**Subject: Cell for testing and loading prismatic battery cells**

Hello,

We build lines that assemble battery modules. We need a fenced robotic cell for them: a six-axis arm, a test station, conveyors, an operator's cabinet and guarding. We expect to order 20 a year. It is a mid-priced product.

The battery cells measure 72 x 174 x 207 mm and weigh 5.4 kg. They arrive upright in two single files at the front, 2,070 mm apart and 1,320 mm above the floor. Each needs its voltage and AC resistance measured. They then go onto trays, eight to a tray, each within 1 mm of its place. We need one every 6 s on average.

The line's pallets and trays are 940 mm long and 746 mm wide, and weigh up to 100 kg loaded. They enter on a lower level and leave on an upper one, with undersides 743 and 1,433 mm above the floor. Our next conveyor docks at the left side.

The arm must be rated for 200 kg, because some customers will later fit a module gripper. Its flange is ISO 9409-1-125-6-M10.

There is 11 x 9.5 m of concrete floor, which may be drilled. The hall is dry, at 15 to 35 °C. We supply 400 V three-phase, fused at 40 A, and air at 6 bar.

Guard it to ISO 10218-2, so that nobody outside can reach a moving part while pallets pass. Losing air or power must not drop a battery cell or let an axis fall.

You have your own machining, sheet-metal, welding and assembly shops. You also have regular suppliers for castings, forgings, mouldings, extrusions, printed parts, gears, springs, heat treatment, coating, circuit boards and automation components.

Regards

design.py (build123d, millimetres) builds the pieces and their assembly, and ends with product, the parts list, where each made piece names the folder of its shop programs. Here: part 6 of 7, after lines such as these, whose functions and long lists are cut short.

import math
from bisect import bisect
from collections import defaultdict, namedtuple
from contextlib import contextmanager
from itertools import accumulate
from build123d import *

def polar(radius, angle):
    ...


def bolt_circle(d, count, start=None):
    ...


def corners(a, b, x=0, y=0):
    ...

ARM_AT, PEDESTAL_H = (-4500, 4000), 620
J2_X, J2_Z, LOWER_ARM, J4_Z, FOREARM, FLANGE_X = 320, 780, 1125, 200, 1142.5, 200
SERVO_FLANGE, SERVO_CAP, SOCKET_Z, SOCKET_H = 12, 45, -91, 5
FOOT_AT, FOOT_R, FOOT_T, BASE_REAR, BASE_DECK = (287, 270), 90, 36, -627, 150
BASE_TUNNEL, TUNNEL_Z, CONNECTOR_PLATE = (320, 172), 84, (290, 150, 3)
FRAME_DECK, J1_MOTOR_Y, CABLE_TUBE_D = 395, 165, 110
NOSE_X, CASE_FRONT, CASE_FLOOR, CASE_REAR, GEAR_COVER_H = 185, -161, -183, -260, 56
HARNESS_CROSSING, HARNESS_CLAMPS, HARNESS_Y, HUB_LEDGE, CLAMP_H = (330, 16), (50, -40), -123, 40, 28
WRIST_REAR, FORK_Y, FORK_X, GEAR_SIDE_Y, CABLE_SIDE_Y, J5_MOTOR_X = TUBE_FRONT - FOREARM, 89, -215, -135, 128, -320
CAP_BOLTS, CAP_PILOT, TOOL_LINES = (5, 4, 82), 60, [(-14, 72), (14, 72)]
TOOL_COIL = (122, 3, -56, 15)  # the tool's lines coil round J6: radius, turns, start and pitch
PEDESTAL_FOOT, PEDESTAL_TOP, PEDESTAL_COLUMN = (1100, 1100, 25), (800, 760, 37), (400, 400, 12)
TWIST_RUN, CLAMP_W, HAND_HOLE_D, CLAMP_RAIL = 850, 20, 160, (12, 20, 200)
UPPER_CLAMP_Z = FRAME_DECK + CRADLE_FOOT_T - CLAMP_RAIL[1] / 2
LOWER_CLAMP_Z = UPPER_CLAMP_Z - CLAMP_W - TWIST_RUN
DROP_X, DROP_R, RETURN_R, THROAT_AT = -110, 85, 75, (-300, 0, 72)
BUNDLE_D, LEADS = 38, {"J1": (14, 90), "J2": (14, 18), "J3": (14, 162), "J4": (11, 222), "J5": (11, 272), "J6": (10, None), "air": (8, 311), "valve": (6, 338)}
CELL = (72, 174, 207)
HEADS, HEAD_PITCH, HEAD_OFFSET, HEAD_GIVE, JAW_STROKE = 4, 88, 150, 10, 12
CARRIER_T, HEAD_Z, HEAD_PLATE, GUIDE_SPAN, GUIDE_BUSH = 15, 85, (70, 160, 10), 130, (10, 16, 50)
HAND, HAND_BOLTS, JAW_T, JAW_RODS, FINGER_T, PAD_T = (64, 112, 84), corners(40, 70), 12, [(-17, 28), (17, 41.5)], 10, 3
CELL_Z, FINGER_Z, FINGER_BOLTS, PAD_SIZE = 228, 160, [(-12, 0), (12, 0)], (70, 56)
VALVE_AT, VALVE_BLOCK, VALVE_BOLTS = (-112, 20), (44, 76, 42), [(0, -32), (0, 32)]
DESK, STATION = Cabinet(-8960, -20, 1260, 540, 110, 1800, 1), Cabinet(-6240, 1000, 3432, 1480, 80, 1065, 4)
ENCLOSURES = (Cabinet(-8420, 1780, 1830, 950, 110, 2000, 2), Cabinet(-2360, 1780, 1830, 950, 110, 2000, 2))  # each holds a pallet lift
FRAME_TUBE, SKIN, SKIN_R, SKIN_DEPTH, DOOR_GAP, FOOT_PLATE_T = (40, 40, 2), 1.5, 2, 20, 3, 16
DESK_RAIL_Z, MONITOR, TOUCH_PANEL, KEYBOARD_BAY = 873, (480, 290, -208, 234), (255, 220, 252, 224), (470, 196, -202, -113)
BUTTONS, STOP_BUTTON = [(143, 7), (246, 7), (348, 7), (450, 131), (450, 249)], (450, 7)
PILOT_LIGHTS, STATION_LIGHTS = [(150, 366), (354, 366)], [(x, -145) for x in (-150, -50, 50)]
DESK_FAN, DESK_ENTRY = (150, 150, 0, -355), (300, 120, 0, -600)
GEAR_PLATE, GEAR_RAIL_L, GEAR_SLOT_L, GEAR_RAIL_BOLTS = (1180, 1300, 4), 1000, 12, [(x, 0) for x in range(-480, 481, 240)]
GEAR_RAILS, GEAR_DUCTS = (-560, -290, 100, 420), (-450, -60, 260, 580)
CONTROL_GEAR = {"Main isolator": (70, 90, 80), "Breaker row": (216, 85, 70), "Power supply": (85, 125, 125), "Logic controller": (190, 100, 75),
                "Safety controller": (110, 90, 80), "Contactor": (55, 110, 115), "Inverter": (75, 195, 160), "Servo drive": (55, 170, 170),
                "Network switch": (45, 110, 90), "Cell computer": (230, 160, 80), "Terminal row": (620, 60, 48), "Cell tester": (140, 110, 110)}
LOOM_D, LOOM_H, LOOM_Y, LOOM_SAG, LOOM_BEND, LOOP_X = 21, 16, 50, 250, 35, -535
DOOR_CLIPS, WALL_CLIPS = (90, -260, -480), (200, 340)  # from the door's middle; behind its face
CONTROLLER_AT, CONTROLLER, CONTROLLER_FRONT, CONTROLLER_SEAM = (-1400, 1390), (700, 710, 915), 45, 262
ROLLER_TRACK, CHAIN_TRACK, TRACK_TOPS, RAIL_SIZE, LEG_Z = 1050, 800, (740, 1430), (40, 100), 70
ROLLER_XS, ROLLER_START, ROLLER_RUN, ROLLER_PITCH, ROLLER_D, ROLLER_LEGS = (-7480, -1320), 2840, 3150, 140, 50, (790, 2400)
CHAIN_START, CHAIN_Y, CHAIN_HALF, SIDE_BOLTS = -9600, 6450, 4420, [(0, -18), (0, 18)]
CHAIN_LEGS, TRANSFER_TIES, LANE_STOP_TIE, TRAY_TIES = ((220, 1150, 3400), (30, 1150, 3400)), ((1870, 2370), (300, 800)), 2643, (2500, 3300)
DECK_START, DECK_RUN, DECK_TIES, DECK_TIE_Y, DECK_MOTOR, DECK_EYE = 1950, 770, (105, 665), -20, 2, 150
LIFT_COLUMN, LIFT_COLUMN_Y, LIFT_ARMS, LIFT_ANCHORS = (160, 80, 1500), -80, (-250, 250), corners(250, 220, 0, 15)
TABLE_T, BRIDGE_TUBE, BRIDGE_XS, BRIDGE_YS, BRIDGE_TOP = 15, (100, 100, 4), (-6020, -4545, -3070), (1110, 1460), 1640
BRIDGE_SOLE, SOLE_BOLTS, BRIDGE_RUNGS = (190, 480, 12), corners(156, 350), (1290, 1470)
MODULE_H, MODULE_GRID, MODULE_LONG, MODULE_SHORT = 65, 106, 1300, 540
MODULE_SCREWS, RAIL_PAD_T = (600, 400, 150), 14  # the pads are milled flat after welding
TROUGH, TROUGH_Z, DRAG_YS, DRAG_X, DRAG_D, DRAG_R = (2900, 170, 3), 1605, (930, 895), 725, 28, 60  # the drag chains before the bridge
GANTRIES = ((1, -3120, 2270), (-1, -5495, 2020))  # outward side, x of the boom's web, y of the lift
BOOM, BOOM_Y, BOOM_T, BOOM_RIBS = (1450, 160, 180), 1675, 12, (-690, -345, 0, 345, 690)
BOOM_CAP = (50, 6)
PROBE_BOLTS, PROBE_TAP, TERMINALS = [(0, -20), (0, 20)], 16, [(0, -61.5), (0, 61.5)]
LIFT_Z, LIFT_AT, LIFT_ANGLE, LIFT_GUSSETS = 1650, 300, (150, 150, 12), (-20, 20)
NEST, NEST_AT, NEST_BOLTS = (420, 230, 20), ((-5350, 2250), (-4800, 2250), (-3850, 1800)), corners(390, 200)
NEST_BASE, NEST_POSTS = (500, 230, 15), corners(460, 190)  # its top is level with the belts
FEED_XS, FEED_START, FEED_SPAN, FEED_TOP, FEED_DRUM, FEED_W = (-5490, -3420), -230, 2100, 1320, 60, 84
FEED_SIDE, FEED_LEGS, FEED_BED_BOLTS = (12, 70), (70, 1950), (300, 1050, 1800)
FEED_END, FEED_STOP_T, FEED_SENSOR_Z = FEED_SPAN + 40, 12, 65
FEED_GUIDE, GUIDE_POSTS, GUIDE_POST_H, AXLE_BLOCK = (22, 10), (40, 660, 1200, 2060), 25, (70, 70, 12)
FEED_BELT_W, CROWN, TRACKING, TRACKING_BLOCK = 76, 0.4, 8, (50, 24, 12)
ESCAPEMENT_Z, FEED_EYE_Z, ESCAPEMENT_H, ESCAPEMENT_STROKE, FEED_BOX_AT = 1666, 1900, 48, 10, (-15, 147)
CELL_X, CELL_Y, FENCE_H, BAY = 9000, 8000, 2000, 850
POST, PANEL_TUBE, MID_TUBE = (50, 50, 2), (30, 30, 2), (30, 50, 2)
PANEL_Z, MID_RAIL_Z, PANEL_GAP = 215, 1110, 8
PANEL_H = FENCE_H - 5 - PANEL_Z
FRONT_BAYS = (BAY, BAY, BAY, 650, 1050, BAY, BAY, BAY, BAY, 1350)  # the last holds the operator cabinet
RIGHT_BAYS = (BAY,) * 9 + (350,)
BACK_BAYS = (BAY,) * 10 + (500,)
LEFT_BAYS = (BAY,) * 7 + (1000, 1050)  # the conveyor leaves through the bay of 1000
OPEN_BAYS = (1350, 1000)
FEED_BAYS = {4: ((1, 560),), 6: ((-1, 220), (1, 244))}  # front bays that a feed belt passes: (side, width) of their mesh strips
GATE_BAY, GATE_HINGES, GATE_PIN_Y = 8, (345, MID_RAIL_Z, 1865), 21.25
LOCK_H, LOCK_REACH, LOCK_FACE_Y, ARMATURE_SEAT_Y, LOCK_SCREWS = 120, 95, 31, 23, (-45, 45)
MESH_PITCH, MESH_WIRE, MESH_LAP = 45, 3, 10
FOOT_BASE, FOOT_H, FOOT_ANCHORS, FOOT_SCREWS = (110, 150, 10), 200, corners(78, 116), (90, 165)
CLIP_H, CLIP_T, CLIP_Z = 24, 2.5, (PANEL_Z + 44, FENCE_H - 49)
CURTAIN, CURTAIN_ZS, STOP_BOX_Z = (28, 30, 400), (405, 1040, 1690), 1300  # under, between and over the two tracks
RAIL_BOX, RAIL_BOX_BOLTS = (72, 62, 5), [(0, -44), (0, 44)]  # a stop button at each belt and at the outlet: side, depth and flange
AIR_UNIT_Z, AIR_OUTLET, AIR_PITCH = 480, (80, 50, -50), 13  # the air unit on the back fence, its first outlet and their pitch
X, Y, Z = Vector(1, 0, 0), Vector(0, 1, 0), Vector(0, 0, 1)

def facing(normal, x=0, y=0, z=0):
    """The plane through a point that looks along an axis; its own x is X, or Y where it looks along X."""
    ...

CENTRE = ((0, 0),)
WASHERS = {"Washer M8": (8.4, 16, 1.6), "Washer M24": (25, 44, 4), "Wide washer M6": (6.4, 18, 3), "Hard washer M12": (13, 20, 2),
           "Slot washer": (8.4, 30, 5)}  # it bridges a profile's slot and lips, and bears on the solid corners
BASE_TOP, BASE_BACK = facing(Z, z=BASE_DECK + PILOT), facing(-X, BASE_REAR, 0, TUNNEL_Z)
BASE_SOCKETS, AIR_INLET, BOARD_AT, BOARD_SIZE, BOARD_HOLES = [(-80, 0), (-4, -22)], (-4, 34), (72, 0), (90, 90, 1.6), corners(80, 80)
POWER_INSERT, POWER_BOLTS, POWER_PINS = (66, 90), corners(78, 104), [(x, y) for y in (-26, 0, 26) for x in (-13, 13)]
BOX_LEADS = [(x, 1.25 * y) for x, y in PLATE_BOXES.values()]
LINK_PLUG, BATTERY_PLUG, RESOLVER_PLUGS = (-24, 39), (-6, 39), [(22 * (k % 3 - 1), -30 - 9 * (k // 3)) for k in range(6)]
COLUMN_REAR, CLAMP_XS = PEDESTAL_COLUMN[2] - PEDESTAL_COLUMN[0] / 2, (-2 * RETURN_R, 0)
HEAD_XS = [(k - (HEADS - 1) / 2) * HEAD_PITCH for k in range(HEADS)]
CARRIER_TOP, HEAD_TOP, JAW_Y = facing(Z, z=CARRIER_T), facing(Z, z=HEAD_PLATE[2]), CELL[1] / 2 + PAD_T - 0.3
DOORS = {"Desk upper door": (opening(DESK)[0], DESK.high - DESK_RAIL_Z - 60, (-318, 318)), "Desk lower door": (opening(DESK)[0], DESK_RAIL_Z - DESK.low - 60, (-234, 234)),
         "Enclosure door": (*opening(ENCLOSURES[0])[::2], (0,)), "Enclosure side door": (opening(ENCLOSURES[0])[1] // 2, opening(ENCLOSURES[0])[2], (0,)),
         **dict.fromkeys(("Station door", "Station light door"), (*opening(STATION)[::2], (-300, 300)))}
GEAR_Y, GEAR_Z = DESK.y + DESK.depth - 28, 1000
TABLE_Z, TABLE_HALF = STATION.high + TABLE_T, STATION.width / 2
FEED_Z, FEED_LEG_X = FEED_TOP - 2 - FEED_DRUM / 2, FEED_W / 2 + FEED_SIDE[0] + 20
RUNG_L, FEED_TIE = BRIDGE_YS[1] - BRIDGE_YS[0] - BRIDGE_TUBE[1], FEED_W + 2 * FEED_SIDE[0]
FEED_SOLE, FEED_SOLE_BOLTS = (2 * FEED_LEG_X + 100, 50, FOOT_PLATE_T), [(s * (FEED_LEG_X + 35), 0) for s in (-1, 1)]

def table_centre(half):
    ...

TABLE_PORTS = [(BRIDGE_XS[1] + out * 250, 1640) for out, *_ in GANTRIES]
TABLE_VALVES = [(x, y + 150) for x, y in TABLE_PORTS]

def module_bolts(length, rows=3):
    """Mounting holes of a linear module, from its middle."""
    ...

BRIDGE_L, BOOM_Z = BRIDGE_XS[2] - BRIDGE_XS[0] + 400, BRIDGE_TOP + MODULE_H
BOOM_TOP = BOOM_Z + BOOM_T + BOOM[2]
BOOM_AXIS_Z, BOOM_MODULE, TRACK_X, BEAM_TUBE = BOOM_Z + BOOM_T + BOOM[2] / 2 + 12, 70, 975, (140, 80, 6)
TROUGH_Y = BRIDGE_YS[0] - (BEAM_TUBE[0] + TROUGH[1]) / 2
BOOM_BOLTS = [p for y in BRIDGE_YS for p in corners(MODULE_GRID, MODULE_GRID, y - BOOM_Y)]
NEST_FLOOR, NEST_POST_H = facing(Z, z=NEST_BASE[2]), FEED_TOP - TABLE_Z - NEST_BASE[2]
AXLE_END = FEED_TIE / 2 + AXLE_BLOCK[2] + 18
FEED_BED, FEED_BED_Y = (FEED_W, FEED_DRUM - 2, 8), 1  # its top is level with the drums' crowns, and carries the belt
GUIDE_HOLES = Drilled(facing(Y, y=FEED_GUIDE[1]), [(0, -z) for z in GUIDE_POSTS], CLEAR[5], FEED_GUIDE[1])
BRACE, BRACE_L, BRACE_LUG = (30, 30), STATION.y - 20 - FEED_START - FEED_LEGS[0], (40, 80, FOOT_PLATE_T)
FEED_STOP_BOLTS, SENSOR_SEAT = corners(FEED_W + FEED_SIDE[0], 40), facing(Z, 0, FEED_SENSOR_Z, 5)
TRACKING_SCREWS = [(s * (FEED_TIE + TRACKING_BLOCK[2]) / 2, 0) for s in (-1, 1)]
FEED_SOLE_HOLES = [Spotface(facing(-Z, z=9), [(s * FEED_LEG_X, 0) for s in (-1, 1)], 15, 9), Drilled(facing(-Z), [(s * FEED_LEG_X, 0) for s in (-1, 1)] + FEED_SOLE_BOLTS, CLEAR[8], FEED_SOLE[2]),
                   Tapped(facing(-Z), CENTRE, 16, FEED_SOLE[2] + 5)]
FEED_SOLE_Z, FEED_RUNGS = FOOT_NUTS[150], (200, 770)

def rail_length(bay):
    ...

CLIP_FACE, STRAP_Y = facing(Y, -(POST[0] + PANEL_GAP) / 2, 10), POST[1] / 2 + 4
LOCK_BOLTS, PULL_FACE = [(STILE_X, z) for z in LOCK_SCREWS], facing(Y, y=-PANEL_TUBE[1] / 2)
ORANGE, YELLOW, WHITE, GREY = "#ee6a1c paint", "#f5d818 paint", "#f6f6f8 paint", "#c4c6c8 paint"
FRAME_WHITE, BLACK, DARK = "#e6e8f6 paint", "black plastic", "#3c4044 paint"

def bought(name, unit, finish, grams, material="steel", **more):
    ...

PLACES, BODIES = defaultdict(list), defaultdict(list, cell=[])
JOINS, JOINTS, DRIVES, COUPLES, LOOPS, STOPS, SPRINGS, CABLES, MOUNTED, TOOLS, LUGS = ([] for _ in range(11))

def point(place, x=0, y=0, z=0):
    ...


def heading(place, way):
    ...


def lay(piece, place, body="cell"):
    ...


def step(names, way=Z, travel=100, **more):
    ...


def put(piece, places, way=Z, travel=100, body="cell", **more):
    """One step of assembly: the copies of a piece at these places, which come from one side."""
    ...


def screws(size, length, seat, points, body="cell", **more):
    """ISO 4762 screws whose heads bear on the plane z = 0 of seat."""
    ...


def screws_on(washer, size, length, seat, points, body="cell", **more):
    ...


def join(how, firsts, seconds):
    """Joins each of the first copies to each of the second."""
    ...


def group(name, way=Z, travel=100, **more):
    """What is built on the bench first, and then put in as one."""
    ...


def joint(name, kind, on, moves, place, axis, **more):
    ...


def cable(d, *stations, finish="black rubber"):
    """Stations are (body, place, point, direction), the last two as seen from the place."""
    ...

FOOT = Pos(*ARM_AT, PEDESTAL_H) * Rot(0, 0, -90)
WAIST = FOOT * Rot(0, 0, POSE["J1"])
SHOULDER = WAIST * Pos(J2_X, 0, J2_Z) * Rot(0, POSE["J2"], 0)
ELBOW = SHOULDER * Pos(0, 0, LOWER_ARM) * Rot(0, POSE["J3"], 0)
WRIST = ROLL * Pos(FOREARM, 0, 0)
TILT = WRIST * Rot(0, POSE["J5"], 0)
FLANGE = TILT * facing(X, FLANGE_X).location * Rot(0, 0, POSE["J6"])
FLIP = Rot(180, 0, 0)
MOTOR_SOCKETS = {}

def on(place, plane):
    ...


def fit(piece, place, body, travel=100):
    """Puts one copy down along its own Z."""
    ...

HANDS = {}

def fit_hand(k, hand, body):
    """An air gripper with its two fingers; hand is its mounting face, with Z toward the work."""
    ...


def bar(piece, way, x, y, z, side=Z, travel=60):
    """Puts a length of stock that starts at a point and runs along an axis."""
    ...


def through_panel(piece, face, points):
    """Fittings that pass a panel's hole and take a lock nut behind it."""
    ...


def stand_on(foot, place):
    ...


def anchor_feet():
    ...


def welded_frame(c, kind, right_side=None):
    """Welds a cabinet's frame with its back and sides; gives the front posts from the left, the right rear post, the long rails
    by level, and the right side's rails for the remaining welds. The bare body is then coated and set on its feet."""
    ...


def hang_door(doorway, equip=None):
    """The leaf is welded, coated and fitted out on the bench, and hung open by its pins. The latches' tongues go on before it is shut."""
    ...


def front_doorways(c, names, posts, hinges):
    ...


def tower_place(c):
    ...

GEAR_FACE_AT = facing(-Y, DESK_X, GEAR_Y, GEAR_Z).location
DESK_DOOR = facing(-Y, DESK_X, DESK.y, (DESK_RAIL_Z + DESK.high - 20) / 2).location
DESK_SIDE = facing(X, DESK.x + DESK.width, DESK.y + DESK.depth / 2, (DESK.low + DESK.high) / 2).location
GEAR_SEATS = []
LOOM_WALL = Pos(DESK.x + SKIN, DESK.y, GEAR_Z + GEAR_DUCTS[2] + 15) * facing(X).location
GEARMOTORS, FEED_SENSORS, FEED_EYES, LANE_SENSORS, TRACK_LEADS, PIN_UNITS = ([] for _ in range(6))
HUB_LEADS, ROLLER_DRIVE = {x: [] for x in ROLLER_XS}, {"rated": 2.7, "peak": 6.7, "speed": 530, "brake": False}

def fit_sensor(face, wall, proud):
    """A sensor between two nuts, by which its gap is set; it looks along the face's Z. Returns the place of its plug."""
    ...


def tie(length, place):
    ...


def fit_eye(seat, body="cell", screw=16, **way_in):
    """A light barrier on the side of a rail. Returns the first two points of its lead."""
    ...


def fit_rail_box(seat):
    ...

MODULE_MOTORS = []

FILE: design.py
def fit_module(name, length, place, travel, on_body, body, screw=16, rows=3):
    """A linear module about its middle, with its slide at travel from there; returns the slide's face."""
    unit = step([lay(f"Module rail {length}", place, on_body), lay("Module slide", place * Pos(travel, 0), body),
                 lay("Module motor", place * Pos(length / 2, 0), on_body)], heading(place, Z), 40)
    screws(6, screw, place * Pos(0, 0, 8), module_bolts(length, rows), on_body)
    end = length / 2 - 90
    joint(name, "slide", on_body, body, place * Pos(travel, 0, 40), X, range=[(20 if "reach" in name else -end) - travel, end - travel])
    DRIVES.append({"joint": name, "by": unit[:2], "rated": 680, "peak": 2000, "speed": 500, "brake": True})
    MODULE_MOTORS.append((on_body, place * Pos(length / 2 + 50, 0, 32)))
    return place * Pos(travel, 0, MODULE_H)


def lay_gantry(k, out, web_x, lift_y):
    boom, lift, hand, middle = f"boom {k}", f"lift {k}", f"hand {k}", web_x + out * BOOM[1] / 2
    track, travel = [Pos(BRIDGE_XS[1] + out * TRACK_X, y, BRIDGE_TOP) * Rot(0, 0, 90 + 90 * out) for y in BRIDGE_YS], TRACK_X - out * (middle - BRIDGE_XS[1])
    step([lay("Guide rail", track[0]), lay("Guide slide", track[0] * Pos(travel, 0), boom)])
    screws(6, 16, track[0] * Pos(0, 0, 8), module_bolts(MODULE_LONG))
    fit_module(f"gantry {k} travel", MODULE_LONG, track[1], travel, "cell", boom)
    sole = Pos(middle, BOOM_Y, BOOM_Z) * Rot(0, 0, 90)
    with group(boom):
        plates = put("Boom sole", sole, body=boom) + put("Boom web", facing(X, web_x + (out - 1) * BOOM_T / 2, BOOM_Y, BOOM_Z + BOOM_T + BOOM[2] / 2).location, body=boom)
        ribs = [Plane((web_x + out * BOOM_T, BOOM_Y + y + out * BOOM_T / 2, BOOM_Z + BOOM_T), X * out, -Y * out).location for y in BOOM_RIBS]
        join("weld", plates[:1], plates[1:])
        join("weld", put("Boom rib", ribs, body=boom), plates)
        join("weld", put("Boom cap", Pos(web_x + out * (BOOM_T + BOOM_CAP[0] / 2), BOOM_Y, BOOM_TOP - BOOM_CAP[1]) * Rot(0, 0, 90), body=boom), plates[1:])
        fit_module(f"gantry {k} reach", MODULE_LONG, facing(-X * out, web_x, BOOM_Y + BOOM_MODULE, BOOM_AXIS_Z).location, lift_y - BOOM_Y - BOOM_MODULE, boom, lift, 20, 2)
        upright = Plane((web_x - out * MODULE_H, lift_y, LIFT_Z + MODULE_SHORT / 2), Z, -X * out).location
        slide = fit_module(f"gantry {k} lift", MODULE_SHORT, upright, LIFT_AT - MODULE_SHORT / 2, lift, hand, 20)
    screws(6, 25, sole * Pos(0, 0, BOOM_T), BOOM_BOLTS, boom)
    corner = on(slide, Plane((-85, 0, 0), Z, Y))
    gussets = [corner * Pos(LIFT_ANGLE[2], LIFT_ANGLE[2], z - BOOM_T / 2) for z in LIFT_GUSSETS]
    with group(hand, heading(slide, Z), 40):
        join("weld", put("Lift bracket", corner, body=hand), put("Lift gusset", gussets, body=hand))
        seat = on(corner, facing(-Y, 105))
        fit_hand(HEADS + k, seat, hand)
        fit("Probe head", seat * Pos(0, 0, HAND[2]), hand, 130)
        screws(5, 30, seat * Pos(0, 0, HAND[2] + 16), PROBE_BOLTS, hand)
        screws(6, 20, seat * Pos(0, 0, -LIFT_ANGLE[2]) * FLIP, HAND_BOLTS, hand)
    screws(6, 25, slide * Pos(0, 0, LIFT_ANGLE[2]), corners(MODULE_GRID, MODULE_GRID), hand)
    TOOLS.append({"on": f"Lift bracket-{k}", "at": point(seat), "payload_kg": 6})
    if out < 0:
        put("Battery cell", seat * Pos(0, 0, CELL_Z - HEAD_Z - HEAD_PLATE[2]), body=hand, path=[[0, 0, -100], [-700, 0, 0], [0, 0, 1000]])


def trestle_side(x, s, y=0):
    return facing(X * s, x + s * (FEED_LEG_X + 20), FEED_START + y).location

def lay_trestles(k, x):
    for piece, y, low, rungs in zip(("Feed leg", "Feed stand"), FEED_LEGS, (FEED_SOLE_Z, TABLE_Z), (FEED_RUNGS, ())):
        place = Pos(x, FEED_START + y)
        with group(f"{piece.lower()} {k}"):
            for z in rungs:
                tie(FEED_TIE, on(place, facing(X, 20 - FEED_LEG_X, 0, z)))
            for s in (-1, 1):
                put(piece, place * Pos(s * FEED_LEG_X, 0, low + FEED_SOLE[2]), X * s)
                if rungs:
                    screws_on("Slot washer", 8, 60, trestle_side(x, s, y), [(0, s * z) for z in rungs])
            put("Feed sole", place * Pos(0, 0, low), -Z)
            screws(8, 25, on(place, facing(-Z, z=low + 9)), FEED_SOLE_HOLES[0].points)
            if rungs:
                put("Feed brace", on(place, Plane((0, 0, STATION.low + BRACE[1] / 2), -X, Y)), Y, 50)
                stand_on("Levelling foot 150", place)
                put("Nut M16", place * Pos(0, 0, STATION.low + BRACE[1]), travel=45)
    screws(8, 30, place * Pos(0, 0, TABLE_Z + FEED_SOLE[2]), FEED_SOLE_BOLTS)
    screws(8, 55, Pos(x, STATION.y - 20, STATION.low + BRACE[1]), CENTRE, path=[[0, 0, 57], [0, -300, 0]])


def lay_feed(k, x):
    """The belt comes in through the fence and drops between its trestles."""
    drums = [facing(X, x, FEED_START + y, FEED_Z).location for y in (0, FEED_SPAN)]
    run, shells = Plane((x, FEED_START, FEED_Z), -X, Y).location, []
    with group(f"feed belt {k}", path=[[0, 0, 80], [0, -FEED_SPAN - 100, 0]]):
        bed = put("Feed bed", run * Pos(0, FEED_BED_Y))
        for piece, place in zip(("Feed drum", "Feed idler"), drums):
            name = f"{piece.lower()} {k}"
            shells.append(step([lay(f"{piece} axle", place), lay(piece, place, name)]))
            joint(name, "hinge", "cell", name, place, -Z)
        belt = put("Feed belt", drums[0], X)
        join("rests", belt, bed)
        for s in (-1, 1):
            side, outside = run * Pos(-s * (FEED_W + FEED_SIDE[0]) / 2, 0), trestle_side(x, s) * Pos(0, s * FEED_Z, -40)
            put("Feed side", side, X * s)
            screws(5, 20, outside, [(y, 0) for y in FEED_BED_BOLTS])
            fit("Tracking block", outside * Pos(FEED_SPAN, 0), "cell")
            screws(8, 35, outside * Pos(FEED_SPAN, 0, TRACKING_BLOCK[2]), CENTRE)
            fit("Axle block", outside, "cell")
            fit("Nut M16", outside * Pos(0, 0, AXLE_BLOCK[2]), "cell")
            guide = side * Pos(0, FEED_SIDE[1] / 2 + GUIDE_POST_H)
            put(f"Standoff M5x{GUIDE_POST_H}", [on(side, facing(Y, 0, FEED_SIDE[1] / 2, z)) for z in GUIDE_POSTS])
            put("Feed guide", guide)
            screws(5, 20, on(guide, GUIDE_HOLES.plane), GUIDE_HOLES.points)
        stop = facing(-Y, x, FEED_START + FEED_END + FEED_STOP_T, FEED_Z).location
        put("Feed stop", stop, Y)
        screws(5, 20, stop * FLIP, FEED_STOP_BOLTS)
        screws(5, 30, stop * FLIP, TRACKING_SCREWS)
    for s in (-1, 1):
        screws_on("Slot washer", 8, 55, trestle_side(x, s), [(y, s * (FEED_Z + z)) for y in FEED_LEGS for z in (-20, 20)])
    flank = Plane((x - FEED_TIE / 2, FEED_START, FEED_Z), -Y, -X).location
    name, seat, from_behind = f"escapement {k}", flank * Pos(-ESCAPEMENT_Z, 0), [[-80, 0, 0], [0, 0, 110], [0, 1200, 0], [0, 0, 1600]]
    unit = step([lay("Escapement cylinder", seat), lay("Escapement pad", seat, name)], path=from_behind)
    screws(8, 16, seat * Pos(0, 0, 6), SIDE_BOLTS, path=from_behind)
    joint(name, "slide", "cell", name, seat * Pos(0, ESCAPEMENT_H), -Z, range=[0, ESCAPEMENT_STROKE])
    DRIVES.append({"joint": name, "by": unit, "rated": 160, "peak": 185, "speed": 100, "brake": False})
    put("Slot washer", [flank * Pos(-FEED_EYE_Z, y) for _, y in SIDE_BOLTS], path=from_behind)
    FEED_EYES.append(fit_eye(flank * Pos(-FEED_EYE_Z, 0, WASHERS["Slot washer"][2]), screw=20, path=from_behind))
    fit_rail_box(flank * Pos(-FEED_BOX_AT[1], FEED_BOX_AT[0]) * Rot(0, 0, 90))
    FEED_SENSORS.append(fit_sensor(on(stop, SENSOR_SEAT), SENSOR_SEAT.origin.Z, 6))
    DRIVES.append({"joint": f"feed drum {k}", "by": shells[0], "rated": 6, "peak": 12, "speed": 320, "brake": False})
    COUPLES.append({"follows": f"feed idler {k}", "drive": f"feed drum {k}", "between": [shells[1][1], shells[0][1]], "belt": belt[0]})
    if k == 2:
        join("rests", put("Battery cell", Pos(x, FEED_START + 70, FEED_TOP + CELL[2]) * FLIP), belt)


def lay_feeds():
    for k, x in enumerate(FEED_XS, 1):
        lay_feed(k, x)


def equip_station_door(face, _):
    through_panel("Pilot light", face, STATION_LIGHTS)


def lay_station():
    with group("station"):
        with welded_frame(STATION, "Station", "Station side") as (posts, _, rails, _):
            for half in ("Left", "Right"):
                join("weld", put(f"{half} table top", Pos(*table_centre(half), STATION.high)), rails[1])
            join("weld", put("Brace lug", [Pos(x, STATION.y, STATION.low - FOOT_PLATE_T) for x in FEED_XS], -Z, 20), rails[0][:1])
            doorways = front_doorways(STATION, ["Station door", "Station light door", "Station door", "Station door"], posts, 2)
        for doorway in doorways:
            hang_door(doorway, equip_station_door if doorway.name == "Station light door" else None)
    anchor_feet()
    for at, half in zip(TABLE_PORTS, ("Right", "Left")):
        join("press", put("Grommet 100", Pos(*at, TABLE_Z)), [f"{half} table top-1"])
    for at in TABLE_VALVES:
        put("Valve block", Pos(*at, TABLE_Z))
        screws(5, 20, Pos(*at, TABLE_Z + 12), VALVE_BOLTS)
    legs = []
    with group("bridge"):
        for x in BRIDGE_XS:
            sole = put("Bridge sole", Pos(x, sum(BRIDGE_YS) / 2, TABLE_Z))
            legs.append(put("Bridge post", [Pos(x, y, TABLE_Z + BRIDGE_SOLE[2]) for y in BRIDGE_YS]))
            join("weld", legs[-1], sole + put(f"Frame tube {RUNG_L}", [facing(Y, x, BRIDGE_YS[0] + BRIDGE_TUBE[1] / 2, z).location for z in BRIDGE_RUNGS], X))
        for y, row in zip(BRIDGE_YS, zip(*legs)):
            beam = bar("Bridge beam", X, BRIDGE_XS[1] - BRIDGE_L / 2, y, BRIDGE_TOP - RAIL_PAD_T - BEAM_TUBE[1] / 2)
            join("weld", beam, [*row, *put("Rail pad", [Pos(BRIDGE_XS[1] + s * TRACK_X, y, BRIDGE_TOP - RAIL_PAD_T) for s in (-1, 1)])])
        join("weld", put("Chain shelf", Pos(BRIDGE_XS[1], TROUGH_Y, TROUGH_Z), -Y), ["Bridge beam-1"])
    screws(8, 25, Pos(0, sum(BRIDGE_YS) / 2, TABLE_Z + BRIDGE_SOLE[2]), [(x + a, b) for x in BRIDGE_XS for a, b in SOLE_BOLTS])
    for k, at in enumerate(NEST_AT):
        place = Pos(*at, FEED_TOP)
        put(f"Standoff M12x{NEST_POST_H}", [Pos(*at, TABLE_Z) * Pos(x, y) for x, y in NEST_POSTS])
        base = put("Nest base", place * Pos(0, 0, -NEST_BASE[2]))
        screws(12, 35, place, NEST_POSTS)
        put("Cell nest", place)
        screws_on("Washer M8", 8, 35, place * Pos(0, 0, NEST[2]), NEST_BOLTS)
        if k != 1:
            join("rests", put("Battery cell", [place * Pos(x, 0, CELL[2]) * FLIP for x in HEAD_XS], travel=40), base)
    for k, x in enumerate(FEED_XS, 1):
        lay_trestles(k, x)
    for k, gantry in enumerate(GANTRIES, 1):
        lay_gantry(k, *gantry)


FENCE_SIDES = ((Rot(0, 0, 180), FRONT_BAYS, -1), (Rot(0, 0, 90), RIGHT_BAYS, 1), (Pos(0, CELL_Y) * Rot(0, 0, 180), BACK_BAYS, 1),
               (Pos(-CELL_X, 0) * Rot(0, 0, 90), LEFT_BAYS, -1))  # start, bays, and the way into the cell along Y
GATE_LOCK = Pos(-sum(FRONT_BAYS[:GATE_BAY + 1]), 0, MID_RAIL_Z) * Rot(0, 180, 0)
CURTAINS = [Pos(-CELL_X, sum(LEFT_BAYS[:k])) * Rot(0, 0, 90) for k in (7, 8)]
STOP_BOXES = [Pos(-sum(BACK_BAYS[:8]), CELL_Y, STOP_BOX_Z), Pos(-CELL_X, sum(LEFT_BAYS[:6]), STOP_BOX_Z) * Rot(0, 0, 90)]
AIR_UNIT = Pos(-sum(BACK_BAYS[:6]), CELL_Y, AIR_UNIT_Z)


def lay_panel(place, bay, inward, strips, body):
    span, t = rail_length(bay), PANEL_TUBE[0]
    name, free_stile = ("gate", "Gate stile") if body == "gate" else (f"panel {len(PLACES['Panel stile']) // 2 + 1}", "Panel stile")
    with group(name, heading(place, -Y * inward), 60):
        stiles = step([lay(piece, place * Pos(s * (span + t) / 2, 0, PANEL_Z), body) for piece, s in (("Panel stile", -1), (free_stile, 1))])
        rails = put(f"Panel rail {bay}", [on(place, facing(X, -span / 2, 0, z)) for z in (PANEL_Z + t / 2, PANEL_Z + PANEL_H - t / 2)], heading(place, Y), body=body)
        rails = rails + put(f"Mid rail {bay}", on(place, facing(X, -span / 2, 0, MID_RAIL_Z)), heading(place, Y), body=body)
        join("weld", rails, stiles)
        for side, width in strips or ((0, span + 2 * MESH_LAP),):
            bought(f"Mesh {width}", f"welded wire mesh {MESH_PITCH} x {MESH_PITCH} x {MESH_WIRE}, cut {width} wide", YELLOW, round(4.4 * width))
            seat = on(place, facing(Y * inward, side * (span / 2 + MESH_LAP - width / 2), inward * (t / 2 + MESH_WIRE), PANEL_Z + PANEL_H / 2))
            join("weld", fit(f"Mesh {width}", seat, body), rails)
    return stiles


def lay_fence():
    posts = {}
    for side, bays, _ in FENCE_SIDES:
        for k in range(len(bays) + 1):
            x, y, _ = point(side, sum(bays[:k]))
            place = Pos(x, y) * Rot(0, 0, 180 * ((x, y) == (-CELL_X, 0)))  # the foot beside the cabinet has its screws outside
            if tuple(point(place)) not in posts:
                MOUNTED.extend(put("Post foot", place) + put("Anchor M8", [place * Pos(x, y, FOOT_BASE[2]) for x, y in FOOT_ANCHORS], travel=65))
                posts[tuple(point(place))] = post = put("Fence post" if posts else "Corner post", place, travel=210)
                join("press", put("Post cap", place * Pos(0, 0, FENCE_H)), post)
                screws(8, 16, on(place, facing(X, POST[0] / 2 + 16)), [(0, z) for z in FOOT_SCREWS])
    for n, (side, bays, inward) in enumerate(FENCE_SIDES):
        for k, bay in enumerate(bays):
            if bay in OPEN_BAYS:
                continue
            place, gate = side * Pos(sum(bays[:k]) + bay / 2, 0), (n, k) == (0, GATE_BAY)
            stiles = lay_panel(place, bay, inward, FEED_BAYS.get(k) if n == 0 else None, "gate" if gate else "cell")
            beside = [posts[tuple(point(place, s * bay / 2))] for s in (-1, 1)]
            if gate:
                pivot = place * Pos((POST[0] + PANEL_GAP - bay) / 2, GATE_PIN_Y)
                for z in GATE_HINGES:
                    leaves = step([lay("Gate hinge pin", pivot * Pos(0, 0, z)), lay("Gate hinge eye", pivot * Pos(0, 0, z), "gate")], -Y)
                    JOINS.extend([[leaves[0], beside[0][0], "weld"], [leaves[1], stiles[0], "weld"]])
                put("Gate pull", GATE_LOCK, -Y, 20, "gate")
                armature = put("Gate armature", GATE_LOCK, Y, 20, "gate")
                screws(6, 45, on(GATE_LOCK, facing(Y, y=ARMATURE_SEAT_Y)), LOCK_BOLTS, "gate")
                lock = put("Gate interlock", GATE_LOCK, Y, 40)
                join("clamp", lock + put("Interlock cover", GATE_LOCK, -Y, 40), beside[1])
                joint("gate", "hinge", "cell", "gate", pivot * Pos(0, 0, MID_RAIL_Z), Z, range=[0, 180], holds_by="hand")
                STOPS.extend([{"joint": "gate", "at": 0, "between": armature + lock}, {"joint": "gate", "at": 180, "between": [stiles[0], beside[0][0]]}])
                continue
            for s, stile, post in zip((-1, 1), stiles, beside):
                stagger = (CLIP_H + 2) * (s == inward)  # the two clips on a post lie one over the other
                clips = [on(place, Plane((s * bay / 2, 0, z + up * stagger), X * s, Z * s * inward)) for z, up in zip(CLIP_Z, (1, -1))]
                join("clamp", put("Panel clip", clips, heading(place, -Y * inward), 45), [stile] + post)
                at_corner = (k, s) in ((0, -1), (len(bays) - 1, 1))
                strap_way, screw_way = ({"path": [heading(clips[0], Y * out), heading(clips[0], (Y - X) * 250)]} if at_corner else {} for out in (14, 32))
                put("Clip strap", clips, heading(place, Y * inward), 20, **strap_way)
                for clip in clips:
                    screws(5, 30, on(clip, facing(Y, CLIP_FACE.origin.X, STRAP_Y)), CENTRE, **screw_way)
    curtains = [("Light curtain", post * Pos(0, 0, z)) for post in CURTAINS for z in CURTAIN_ZS]
    for piece, place in (("Air unit", AIR_UNIT), *[("Stop box", place) for place in STOP_BOXES], *curtains):
        join("clamp", put(piece, place, heading(place, Y), 30), posts[tuple(point(place)[:2] + [0])])
    join("glue", put("Corner guard", Pos(0, 0), (X - Y).normalized(), 60), posts[0, 0, 0])
    for place in STOP_BOXES:
        fit("Stop button", on(place, facing(Y, y=POST[1] / 2 + 62)), "cell")


# ---------------------------------------------------------------- cables and air lines
GREY_CABLE, ORANGE_CABLE, AIR_LINE, EARTH_LEAD = "#c8cacc plastic", "#ee6a1c plastic", "#7fb0d0 plastic", "#9cc030 plastic"
TRUNK_Y, TERMINAL_GAP, FIELD_CABLES, TRUNK_WIDTH, AIR_LINES = 935, 3, [], {-1: 0, 1: 0}, []


def strand(stations, radius=0, angle=0, side=None):
    """The stations of one cable of a bundle, which lies at radius from the bundle's middle, or starts to that side of it."""
    result, before = [], None
    for body, place, at, way in stations:
        along = Vector(heading(place, Vector(way).normalized()))
        if before is None:
            side = side or Plane(origin=(0, 0, 0), z_dir=along).from_local_coords(polar(radius, angle))
        else:
            side -= (before + along) * (side.dot(along) / (1 + before.dot(along)))
        result.append((body, Pos(side) * place, at, way))
        before = along
    return result


def laid(points, bend, place=Pos(0, 0, 0), body="cell"):
    """Stations along straight runs between points, with each corner rounded."""
    points = [Vector(p) for p in points]
    runs = [b - a for a, b in zip(points, points[1:])]
    room = [run.length * (0.49 if 0 < k < len(runs) - 1 else 0.95) for k, run in enumerate(runs)]
    stations = [(points[0], runs[0])]
    for k, corner in enumerate(points[1:-1]):
        cut = min(bend, room[k], room[k + 1])
        stations += [(corner - runs[k].normalized() * cut, runs[k]), (corner + runs[k + 1].normalized() * cut, runs[k + 1])]
    return [(body, place, tuple(at), tuple(way)) for at, way in [*stations, (points[-1], runs[-1])]]


def from_terminals(d, x, *points):
    """From the operator cabinet's terminal row along the floor to x, and on through points; those without a height lie on the floor.
    The cables that turn left lie on the far side of the trunk line, and those that turn right on the near side."""
    k, run = len(FIELD_CABLES), sum(FIELD_CABLES) + d / 2
    FIELD_CABLES.append(d)
    x0, y0, z0 = point(GEAR_FACE_AT, run + TERMINAL_GAP * k - 305, GEAR_RAILS[0] - 30, 25)
    side = 1 if x < x0 else -1
    TRUNK_WIDTH[side] += d + 1
    slot, lane, low = DESK.y + DESK.depth - 100, TRUNK_Y + side * (TRUNK_WIDTH[side] - d / 2), d / 2 + 0.5
    return laid([(x0, y0, z0), (x0, y0, z0 - 40), (x0, slot, 210), (x0, slot, low), (x0, lane, low), (x, lane, low), *[(*p, low)[:3] for p in points]], 4.5 * d)


def from_air_unit(d, x, *points):
    """An air line from the next outlet of the air unit, along the back fence to x, and on through points."""
    k, low = len(AIR_LINES), d / 2 + 0.5
    AIR_LINES.append(d)
    (x0, y0, z0), lane = point(AIR_UNIT * Pos(AIR_PITCH * k, 0), *AIR_OUTLET), CELL_Y - 100 - 9 * k
    cable(d, *laid([(x0, y0, z0), (x0, y0, low), (x0, lane, low), (x, lane, low), *[(*p, low)[:3] for p in points]], 4.5 * d), finish=AIR_LINE)


def under_side_cover(z):
    return [("forearm", WRIST, (x, y, z), way) for x, y, way in ((-500, 30, (1, 0.5, 0)), (-420, 100, (1, 1, 0)), (-310, 148, X), (-60, 150, X))]


def tool_line(k):
    """The tool's air (0) or cable (1) twists on J5's axis in the trunnion; J6 winds or unwinds one turn of its coil."""
    (x, y), (radius, turns, start, pitch) = TOOL_LINES[k], TOOL_COIL
    start += 7.5 * k
    coil = [("tilt" if n < 4 * turns - 1 else "tool", FLANGE, (*polar(radius, -90 - 90 * n), start + pitch * n / 4), (*polar(2 * math.pi * radius, 180 - 90 * n), pitch))
            for n in range(4 * turns + 1)]
    inlet = (VALVE_AT[0] + 16 * k - 8, VALVE_AT[1] - 25, CARRIER_T + 27)
    return [*under_side_cover(x), ("tilt", TILT, (x, y + 34, 0), -Y), ("tilt", TILT, (x, y, -36), -Z), ("tilt", TILT, (x, y, -90), -Z),
            ("tilt", TILT, (x + 50, y, 10 * k - 132), X), *coil, ("tool", FLANGE, (inlet[0] + 10, inlet[1] - 65, inlet[2] - 14), (-0.5, 1, 0.5)), ("tool", FLANGE, inlet, Y)]


def wire_arm():
    def base(pin, name):
        """From the connector plate down into the column, and up J1's axis. The 2 of slack between the clamps there isn't drawn."""
        (d, angle), low, high = LEADS[name], LOWER_CLAMP_Z - CLAMP_W / 2, LOWER_CLAMP_Z + CLAMP_W / 2
        x, y = (0, 0) if angle is None else polar((BUNDLE_D - d) / 2, angle)
        fixed = [(THROAT_AT, X), ((DROP_X - DROP_R, 0, THROAT_AT[2]), X), ((DROP_X, 0, THROAT_AT[2] - DROP_R), -Z),
                 *[((CLAMP_XS[0], 0, z), -Z) for z in (high, low)], ((-RETURN_R, 0, low - RETURN_R), X), *[((0, 0, z), Z) for z in (low, high)]]
        way = [("cell", FOOT, *station) for station in fixed] + [("frame", WAIST, (0, 0, UPPER_CLAMP_Z + s * CLAMP_W / 2), Z) for s in (-1, 1)]
        return [("cell", FOOT, (BASE_REAR + 14, pin[0], TUNNEL_Z - pin[1]), X), *strand(way, side=Vector(heading(FOOT, Vector(0, y, -x))))]

    def on_housing(*stations):
        return [("arm housing", ELBOW, at, way) for at, way in stations]

    def radial(radius, y):
        x, z = polar(radius, HARNESS_CROSSING[1])
        return x, y, z

    def power(k):
        return [a + b for a, b in zip(BASE_SOCKETS[0], POWER_PINS[k])]
    cable(LEADS["J1"][0], *base(power(0), "J1"), ("frame", WAIST, (0, 68, FRAME_DECK - SOCKET_Z), Y), MOTOR_SOCKETS["J1"])
    cable(LEADS["J2"][0], *base(power(1), "J2"), ("frame", WAIST, (70, 45, 530), (1, 0.5, 0.7)), ("frame", WAIST, (210, 95, 585), (1, 0.15, 0.2)), MOTOR_SOCKETS["J2"])
    reach, level = HARNESS_CROSSING[0], J4_Z + HUB_LEDGE + CLAMP_H
    upper = [("frame", WAIST, (0, 0, UPPER_CLAMP_Z), Z), ("frame", WAIST, (8, -100, 505), (0.15, -1, 0)), ("frame", WAIST, (45, -300, 480), (0.35, -1, 0)),
             ("frame", WAIST, (180, -420, 570), (1, -0.1, 1)), ("lower arm", SHOULDER, (-10, -335, 0), (0.25, 0.6, 1)), ("lower arm", SHOULDER, (0, -286, 160), Z),
             ("lower arm", SHOULDER, (0, -282, LOWER_ARM - 125), Z), ("lower arm", SHOULDER, (0, -395, LOWER_ARM), -Y),
             *on_housing((radial(90, -480), radial(1, 0)), (radial(reach - 100, -480), radial(1, 0)), (radial(reach, -380), Y), (radial(reach, -300), Y),
                         ((205, -176, 226), (-1, 0.4, 0.7)), ((HARNESS_CLAMPS[0] + 12, HARNESS_Y, level), -X), ((HARNESS_CLAMPS[1] - 12, HARNESS_Y, level), -X),
                         *[((x, -161, level + 9), -X) for x in (CASE_FRONT, CASE_REAR - 20)])]
    fore = [*on_housing(((-415, -85, 240), (0, 1, -0.45)), ((-330, 0, J4_Z), X)), ("forearm", WRIST, (WRIST_REAR - 20, 0, 0), X)]
    ends = {"J3": on_housing(((-375, -145, 160), (0, 0.3, -1)), ((-240, 0, 5), (1, 0.5, -0.15))),
            "J4": on_housing(((-395, -130, 160), (0, 0.4, -1)), ((-190, 180, 25), (1, 0.3, 0))), "J5": [],
            "J6": [*under_side_cover(0), ("tilt", TILT, (0, 90, 0), -Y)]}
    for k, (name, (d, _)) in enumerate(list(LEADS.items())[2:]):
        way = strand(upper + fore * (k > 1), 12, 60 * k)
        start = base({"air": AIR_INLET, "valve": BASE_SOCKETS[1]}.get(name) or power(k + 2), name) + way[1:]
        if name in ends:
            cable(d, *start, *ends[name], MOTOR_SOCKETS[name], finish=ORANGE_CABLE)
        else:
            cable(d, *start, *tool_line(k - 4), finish=ORANGE_CABLE)
    board = on(FOOT, BASE_BACK)
    for k, (x, y) in enumerate([LINK_PLUG, *RESOLVER_PLUGS]):  # the resolver pairs leave their hybrid cables behind the power socket
        start, plug, depth = power(k - 1) if k else (BASE_SOCKETS[1][0] + 10, BASE_SOCKETS[1][1]), point(Pos(*BOARD_AT) * FLIP, x, y)[:2], -50 - 6 * k
        cable(4 if k else 6, *laid([(*start, -14), (*start, depth), (*plug, depth), (*plug, -19 - BOARD_SIZE[2])], 24, board))
    plug, depth = point(Pos(*BOARD_AT) * FLIP, *BATTERY_PLUG)[:2], -44
    cable(3, *laid([(*BOX_LEADS[0], CONNECTOR_PLATE[2]), (*BOX_LEADS[0], depth), (*plug, depth), (*plug, -19 - BOARD_SIZE[2])], 12, board))
    pins = (BASE_SOCKETS[0][0], POWER_INSERT[1] / 2 - 6)
    cable(5, *laid([(*BOX_LEADS[1], CONNECTOR_PLATE[2]), (*BOX_LEADS[1], depth), (*pins, depth), (*pins, -14)], 20, board))
    for k in range(HEADS):
        cable(3, ("tool", FLANGE, (VALVE_AT[0] + 10 * k - 15, VALVE_AT[1] + 8, CARRIER_T + VALVE_BLOCK[2]), Z),
              *[("tool", FLANGE, (VALVE_AT[0] + 10 * k + 5, VALVE_AT[1] + 8, HEAD_Z + 14 - 6 * k), X)] * (k > 0),
              *[(f"head {k + 1}", HANDS[f"head {k + 1}"], (0, y, 5), Y) for y in (-JAW_Y - 10, -HAND[1] / 2)])
        for s in (-1, 1):
            outlet = (VALVE_AT[0] + 10 * k - 15, VALVE_AT[1] - 12 - 6 * s, CARRIER_T + VALVE_BLOCK[2])
            bow = [("tool", FLANGE, (outlet[0] + 36, outlet[1] - 4, HEAD_Z + 34 - 8 * k), X)] * (k > 0)
            cable(4, ("tool", FLANGE, outlet, Z), *bow, *[(f"head {k + 1}", HANDS[f"head {k + 1}"], (10 * s, y, 5), Y) for y in (-JAW_Y - 10, -HAND[1] / 2)], finish=AIR_LINE)
    rear, side = CONTROLLER_AT[1] + CONTROLLER[1] / 2 - 130, ARM_AT[0] + 1900
    for k, (d, socket) in enumerate(zip((34, 10), BASE_SOCKETS)):
        end, x, low = point(board, *socket, 35), CONTROLLER_AT[0] - 180 - 40 * k, d / 2 + 0.5
        far, turn = end[1] + 520 + 40 * k, 2500 - 40 * k
        cable(d, *laid([(x, rear - 200, 85), (x, rear, low), (x, turn, low), (side + 40 * k, turn, low), (side + 40 * k, far, low), (end[0], far, low),
                        (end[0], end[1] + 170, low), (end[0], end[1] + 170, end[2]), end], 4.5 * d), finish=GREY_CABLE)
    end = point(board, *AIR_INLET, 15)
    from_air_unit(8, end[0], (end[0], end[1] + 60), (end[0], end[1] + 60, end[2]), end)


def door_lead(k, back, terminal):
    """The k-th lead of the door's loom, in the door's own frame. Those that join it first lie nearest the door."""
    side, rise = sorted(bolt_circle(LOOM_D - 5.5, 8) + bolt_circle(5.2, 2, 0), key=lambda at: at[1])[k]
    (x0, y0, z0), (x1, y1, z1), (wall, duct, _) = (point(DESK_DOOR.inverse() * place) for place in (back, terminal, LOOM_WALL * Pos(0, 0, LOOM_H)))
    door, floor, low = -SKIN - LOOM_H, DESK.y - GEAR_Y + GEAR_PLATE[2] + LOOM_H, LOOM_Y - LOOM_SAG
    loop = [(LOOP_X, LOOM_Y, door), (LOOP_X, low, door), (wall, low, -130), (wall, duct, -130)]
    run = laid([(DOOR_CLIPS[-1], LOOM_Y, door), *loop, (wall, duct, floor + 75), (-490, duct, floor + 75), (-415, duct, floor), (-330, duct, floor)], LOOM_BEND, DESK_DOOR)
    run = strand([("desk upper door" if n < 4 else "cell", *rest) for n, (_, *rest) in enumerate(run)], side=Vector(heading(DESK_DOOR, Vector(0, side, -rise))))
    (_, ya, za), (xb, yb, zb) = (point(DESK_DOOR.inverse() * place, *at) for _, place, at, _ in (run[0], run[-1]))
    deep = z0 - 25 - 6 * (k % 3)
    return [*laid([(x0, y0, z0), (x0, y0, deep), (x0 - 6 * (k % 3), ya, deep), (x0 - 6 * (k % 3), ya, za), (DOOR_CLIPS[-1], ya, za)], 20, DESK_DOOR, "desk upper door"),
            *run[1:-1], *laid([(xb, yb, zb), (x1, yb, zb), (x1, yb, z1 + 32), (x1, y1, z1 + 32), (x1, y1, z1)], 20, DESK_DOOR)]

def wire_desk():
    face, front = GEAR_FACE_AT * Pos(0, 0, GEAR_PLATE[2]), {}
    for k, (name, x, z, duct) in enumerate(GEAR_SEATS[1:]):
        depth, edge, terminal = CONTROL_GEAR[name][2], math.copysign(GEAR_RAIL_L / 2 + 35, x), math.copysign(40 + 12 * k, x)
        front[name] = face * Pos(x, z, depth)
        cable(5, *laid([(x, z + 15, depth), (x, z + 15, depth + 24), (x, duct, depth + 24), (x, duct, 10 + 2 * k), (edge, duct, 10 + 2 * k), (edge, GEAR_DUCTS[0], 10 + 2 * k),
                        (terminal, GEAR_DUCTS[0], 10 + 2 * k), (terminal, GEAR_DUCTS[0], 105), (terminal, GEAR_RAILS[0], 105), (terminal, GEAR_RAILS[0], 48)], 20, face), finish="#2850a0 plastic")
    on_door = [(DESK_DOOR * Pos(*at, -40), "Logic controller") for at in BUTTONS + PILOT_LIGHTS] + [(DESK_DOOR * Pos(*STOP_BUTTON, -40), "Safety controller"),
               (DESK_DOOR * Pos(*MONITOR[2:], -50), "Cell computer"), (DESK_DOOR * Pos(*TOUCH_PANEL[2:], -40), "Network switch")]
    on_frame = [(tower_place(DESK) * Pos(0, 0, -14), "Logic controller"), (DESK_SIDE * Pos(*DESK_FAN[2:], -60), "Power supply"),
                (DESK_SIDE * Pos(*DESK_ENTRY[2:], -30), "Breaker row")]
    for k, (back, gear) in enumerate(sorted(on_door, key=lambda lead: -lead[0].position.X)):
        cable(5, *door_lead(k, back, front[gear] * Pos(7 * k - 31, -10)), finish=GREY_CABLE)
    for back, gear in on_frame:
        cable(5, ("cell", back, (0, 0, 0), -Z), *[("cell", front[gear], (14, 0, z), -Z) for z in (120, 0)], finish=GREY_CABLE)


def wire_gantry(k, out, web_x, lift_y):
    """The lines run in two drag chains, which are drawn as round sleeves."""
    (x, y), boom, lift, hand, world = TABLE_PORTS[k - 1], f"boom {k}", f"lift {k}", f"hand {k}", Pos(0, 0, 0)
    travel, reach, hoist = MODULE_MOTORS[3 * k - 3:3 * k]
    motor, top, low = travel[1].position, BOOM_TOP + DRAG_D / 2 + 1, TROUGH_Z + TROUGH[2] + DRAG_D / 2 + 1
    cable(9, *from_terminals(9, x + out * 26, (x + out * 26, y), (x + out * 26, y, motor.Z), (x + out * 26, motor.Y + 30, motor.Z)), finish=GREY_CABLE)
    run, rise, bend, side, high = DRAG_YS[k - 1], BRIDGE_XS[1] + out * DRAG_X, BRIDGE_XS[1] + out * 100, web_x + out * 20, low + 2 * DRAG_R
    feed = [("cell", world, (x, y, TABLE_Z - 40), Z),
            *laid([(x, y, TABLE_Z + 40), (x, y, 1480), (x, run, 1480), (rise, run, 1480), (rise, run, low), (rise - out * 75, run, low)], DRAG_R)]
    along = [feed[-1], (boom, world, (bend, run, low), -X * out), (boom, world, (bend - out * DRAG_R, run, low + DRAG_R), Z),
             *laid([(bend, run, high), (side, run, high), (side, run, top + 45), (side, run + 130, top + 45)], DRAG_R, body=boom)]
    across = [(boom, world, (side, run + 300, top), Y), (lift, world, (side, lift_y + 70, top), Y),
              (lift, world, (side, lift_y + 70 + DRAG_R, top + DRAG_R), Z), (lift, world, (side, lift_y + 70, top + 2 * DRAG_R), -Y)]
    chain = feed + along[1:] + across
    for sleeve in (along[:5], across):
        cable(DRAG_D, *sleeve, finish=BLACK)
    for angle, stations, ends in ((0, chain[:-3], [(boom, Pos(reach[1].position), (out * 45, -110, 105), Y), (boom, Pos(reach[1].position), (0, 0, 30), -Z)]),
                                  (95, chain, [(lift, world, (web_x + out * 10, lift_y, top + 235), Z), (lift, hoist[1], (0, 0, -30), Z)])):
        way = strand(stations, 7.5, angle)
        x0, y0, _ = point(way[0][1], *way[0][2])
        cable(11, *from_terminals(11, x0, (x0, y0), (x0, y0, 500)), *way, *ends, finish=GREY_CABLE)
    valve, facing_y = Pos(*TABLE_VALVES[k - 1], TABLE_Z), heading(HANDS[hand], -Y)[1]

    def to_hand(s):
        return [*strand(chain, 9, 228 + 42 * s), (lift, world, (web_x - out * 30, lift_y - 85, top + 160 + 7 * s), (-out, -0.8, 0)),
                (lift, world, (web_x - out * 190, lift_y - 85, top + 160 + 7 * s), (-out, 0.4 * facing_y, -0.3)), (hand, HANDS[hand], (10 * s, -JAW_Y - 55, -45), Z),
                *[(hand, HANDS[hand], (10 * s, a, 5), Y) for a in (-JAW_Y - 10, -HAND[1] / 2)]]
    for s in (-1, 1):
        cable(6, ("cell", valve, (8 * s, 0, VALVE_BLOCK[2]), Z), *to_hand(s)[2:], finish=AIR_LINE)
    x0, y0, _ = point(to_hand(0)[0][1], *chain[0][2])
    cable(6, *from_terminals(6, x0, (x0, y0), (x0, y0, 500)), *to_hand(0), finish=GREY_CABLE)
    cable(4, *laid([(HAND[0] / 2, 0, 50), (55, 0, 50), (55, 0, HAND[2] + 8), (20, 0, HAND[2] + 8)], 18, HANDS[hand], hand))
    cable(5, *from_terminals(5, x - 14, (x - 14, y + 30), (x - 14, y + 30, TABLE_Z + 30), point(valve, -14, -25, 30)), finish=GREY_CABLE)
    lane = ARM_AT[0] + out * 700
    from_air_unit(8, lane, (lane, y + 28), (x + 14, y + 28), (x + 14, y + 28, TABLE_Z + 34), point(valve, 14, -25, 34))


def field(d, x, *points):
    cable(d, *from_terminals(d, x, *points), finish=GREY_CABLE)


def wire_lane(x, hub):
    """The lift's motor and the lane's sensors have cables of their own; all else of a lane, its lift's deck and its transfers meets at the hub."""
    column, motor = DECK_START + LIFT_COLUMN_Y, LIFT_COLUMN[2] + 2.5
    field(10, x - 200, (x - 200, column + 20), (x - 200, column + 20, motor))
    deck = [(x - LIFT_COLUMN[0] / 2, column, 80), (x - 175, column, 80), (x - 175, column, 3), (x - 175, ROLLER_START + 40, 3)]
    for k, lead in enumerate([*HUB_LEADS[x], deck]):
        port, (_, y, z) = point(hub, 40 + 20 * k, -20, 40), lead[-1]
        out = port[0] - 40 - 6 * k
        cable(5, *laid([*lead, (out, y, z), (out, y, port[2]), (out, *port[1:]), port], 22), finish=GREY_CABLE)
    plug = point(hub, 130, -35, 20)
    field(12, x - 350, (x - 350, plug[1]), plug[:2], plug)


def wire_feed(port, escapement, eye):
    """The lines of a belt's escapement and light barrier come up through the nearer port of the table."""
    for k, (d, end) in enumerate(((4, eye), (4, point(escapement, -10, ESCAPEMENT_H - 18, 30)), (6, point(escapement, 10, ESCAPEMENT_H - 18, 42)))):
        x, y, high = port[0] + 10 * k - 10, port[1] - 36, TABLE_Z + 32 + 7 * k
        way = [(x, y), (x, y, high), (*end[:2], high), end]
        if d == 4:
            field(d, x, *way)
        else:
            lane = ARM_AT[0] + math.copysign(720, x - BRIDGE_XS[1])
            from_air_unit(d, lane, (lane, y), *way)


def wire_cell():
    field(22, -CELL_X - 250)
    for k, place in enumerate(CURTAINS):
        x, y, z = point(place, 0, POST[1] / 2 + 17, CURTAIN_ZS[0] - CURTAIN[2] / 2)
        for below, above in zip(CURTAIN_ZS, CURTAIN_ZS[1:]):
            cable(5, *laid([(x, y, below + CURTAIN[2] / 2), (x, y, above - CURTAIN[2] / 2)], 0), finish=GREY_CABLE)
        field(5, 150 - CELL_X + 10 * k, (150 - CELL_X + 10 * k, y - 160), (x, y - 160), (x, y - 160, z - 30), (x, y, z - 30), (x, y, z))
    for k, place in enumerate(STOP_BOXES):
        (x, y, z), (*foot, _), lane = point(place, 0, POST[1] / 2 + 35, -11), point(place, 0, POST[1] / 2 + 95), 170 - CELL_X + 10 * k
        field(6, lane, (lane, y + 160), (foot[0], y + 160), foot, (*foot, 250), (x, y, 400), (x, y, z))
    for k, seat in enumerate(GEARMOTORS):
        x, y, z = point(seat, 0, -180, 160)
        lane, back = 200 - CELL_X + 15 * k, y + heading(seat, Z)[1] * (60 + 15 * k)
        field(10, lane, (lane, back), (x, back), (x, back, z), (x, y, z))
    for seat in LANE_SENSORS:
        (x, y, z), (side, _, _), leg = point(seat, 0, 75, 20), point(seat, 0, 0, 115), ROLLER_START + ROLLER_LEGS[1] - 45
        field(4, side, (side, leg), (x, leg), (x, leg, z - 75), (x, y, z - 75), (x, y, z))
    for c in ENCLOSURES:
        x, y, z = point(tower_place(c), 0, 0, -14)
        field(6, x, (x, y), (x, y, z))
    for d, x in ((18, CONTROLLER_AT[0] - 150), (8, CONTROLLER_AT[0] - 110)):
        field(d, x, (x, CONTROLLER_AT[1] - 250), (x, CONTROLLER_AT[1] - 50, 85))
    for k, gantry in enumerate(GANTRIES, 1):
        wire_gantry(k, *gantry)
    for x in FEED_XS:
        y, side = FEED_START + FEED_LEGS[0] + 28, x + AXLE_END + 36
        field(7, side, (side, y), (side, y, FEED_Z), (side, FEED_START, FEED_Z), (x, FEED_START, FEED_Z))
    x, y, z = point(GATE_LOCK, 0, POST[1] / 2 + 20, 60)
    field(6, x, (x, y + 70), (x, y + 70, 250), (x, y, 400), (x, y, z))
    for (x, y, z), (port_x, port_y) in zip(reversed(FEED_SENSORS), TABLE_PORTS):
        field(4, port_x, (port_x, port_y - 28), *[(*at, TABLE_Z + 25) for at in ((port_x, port_y - 28), (x, port_y - 28), (x, y + 30))], (x, y + 30, z), (x, y, z))
    for port, escapement, (eye, _) in zip(reversed(TABLE_PORTS), PLACES["Escapement cylinder"], FEED_EYES):
        wire_feed(port, escapement, eye)
    for x, hub in zip(ROLLER_XS, PLACES["Roller hub"]):
        wire_lane(x, hub)
    outlet, *belts = [point(seat, -RAIL_BOX[0] / 2, 0, 50) for seat in PLACES["Rail stop box"]]
    field(6, 190 - CELL_X, (190 - CELL_X, outlet[1] + 200), (outlet[0], outlet[1] + 200), outlet[:2], outlet)
    for gland in belts:
        field(6, gland[0], gland[:2], gland)
    for k, lead in enumerate(TRACK_LEADS):
        x, y, z = lead[0]
        lane, drop, back, under = 240 - CELL_X + 5 * k, CHAIN_Y + 460 + 5 * k, CHAIN_Y + 720 + 5 * k, z - 60 - 6 * (y < CHAIN_Y)
        field(4, lane, (lane, back), (x, back), (x, drop), (x, drop, under), (x, y, under), *lead)
    for k, (x, y, z) in enumerate(PIN_UNITS):
        drop = CHAIN_Y + 510 + 8 * k
        from_air_unit(6, x, (x, drop), (x, drop, z - 60), (x, y, z - 60), (x, y, z))
    x, y, z = point(AIR_UNIT, -140, AIR_OUTLET[1], -20)
    cable(12, *laid([(x - 70, y + 200, 6.5), (x - 70, y, 6.5), (x - 70, y, z), (x, y, z)], 54), finish=AIR_LINE)
    x, y, z = point(AIR_UNIT, 50, AIR_OUTLET[1] + 30, AIR_OUTLET[2])
    field(8, 228 - CELL_X, (228 - CELL_X, y + 90), (x, y + 90), (x, y + 90, 250), (x, y, 350), (x, y, z))
    door, backs = PLACES["Station light door"][0], [(*at, -40) for at in STATION_LIGHTS]
    for (x0, y, z), (x1, *_) in zip(backs, backs[1:]):
        cable(4, *laid([(x0 + 5, y, z), (x0 + 5, y, z - 25), (x1 - 5, y, z - 25), (x1 - 5, y, z)], 18, door), finish=GREY_CABLE)
    (x, y, z), (hinge, *_) = point(door * Pos(-5, 0), *backs[0]), point(door, 80 - DOORS["Station light door"][0] / 2)
    field(5, hinge, (hinge, y + 120), (hinge, y + 120, z), (x, y + 120, z), (x, y, z))


def wire_earth():
    """Bonding leads of 6 mm2; their lugs and studs aren't drawn."""
    def bond(start, end, way):
        near, far = Vector(start) + way * 60, Vector(end) - way * 60
        cable(5, *laid([start, near, (near.X, near.Y, 3), (far.X, far.Y, 3), far, end], 22), finish=EARTH_LEAD)
    x, y, rear = STATION.x, STATION.y + 20, STATION.y + STATION.depth
    cable(5, *from_terminals(5, x - 60, (x - 60, y), (x - 60, y, 170), (x, y, 170)), finish=EARTH_LEAD)
    for c, lane, side, way in zip(ENCLOSURES, ROLLER_XS, (x, x + STATION.width), (-X, X)):
        leg = lane - ROLLER_TRACK / 2 - 8
        bond((side, rear - 20, 170), (c.x + c.width * (way.X < 0), c.y + c.depth - 20, 170), way)
        bond((leg, c.y + c.depth, c.low + 20), (leg, ROLLER_START + ROLLER_LEGS[0] - 20, 130), Y)
    bond((leg, ROLLER_START + ROLLER_LEGS[1] + 20, 130), (CHAIN_START + 2 * CHAIN_HALF - CHAIN_LEGS[1][1] + 12, CHAIN_Y - CHAIN_TRACK / 2 - 40, 130), Y)
    world, pedestal = Pos(0, 0, 0), (ARM_AT[0], ARM_AT[1] - PEDESTAL_FOOT[0] / 2, 5)
    cable(5, *laid([(ARM_AT[0], rear, STATION.low + 20), (ARM_AT[0], rear + 60, STATION.low + 20), (ARM_AT[0], rear + 60, 5), pedestal], 22), finish=EARTH_LEAD)
    cable(5, ("cell", world, (DESK.x + 20, DESK.y + DESK.depth, 350), Y), ("cell", world, (POST[0] / 2 - CELL_X, BAY, 350), -X), finish=EARTH_LEAD)
    for name in ("Desk upper door", "Desk lower door"):
        corner = PLACES[name][0] * Pos(-DOORS[name][0] / 2, -DOORS[name][1] / 2)
        loop = laid([(0, 150, -32), (30, 150, -32), (30, 40, -32), (90, 40, -32), (90, 120, -32), (90, 120, -SKIN)], 22, corner)
        cable(5, *loop[:4], *[(name.lower(), *station) for _, *station in loop[6:]], finish=EARTH_LEAD)  # slack for the door's swing
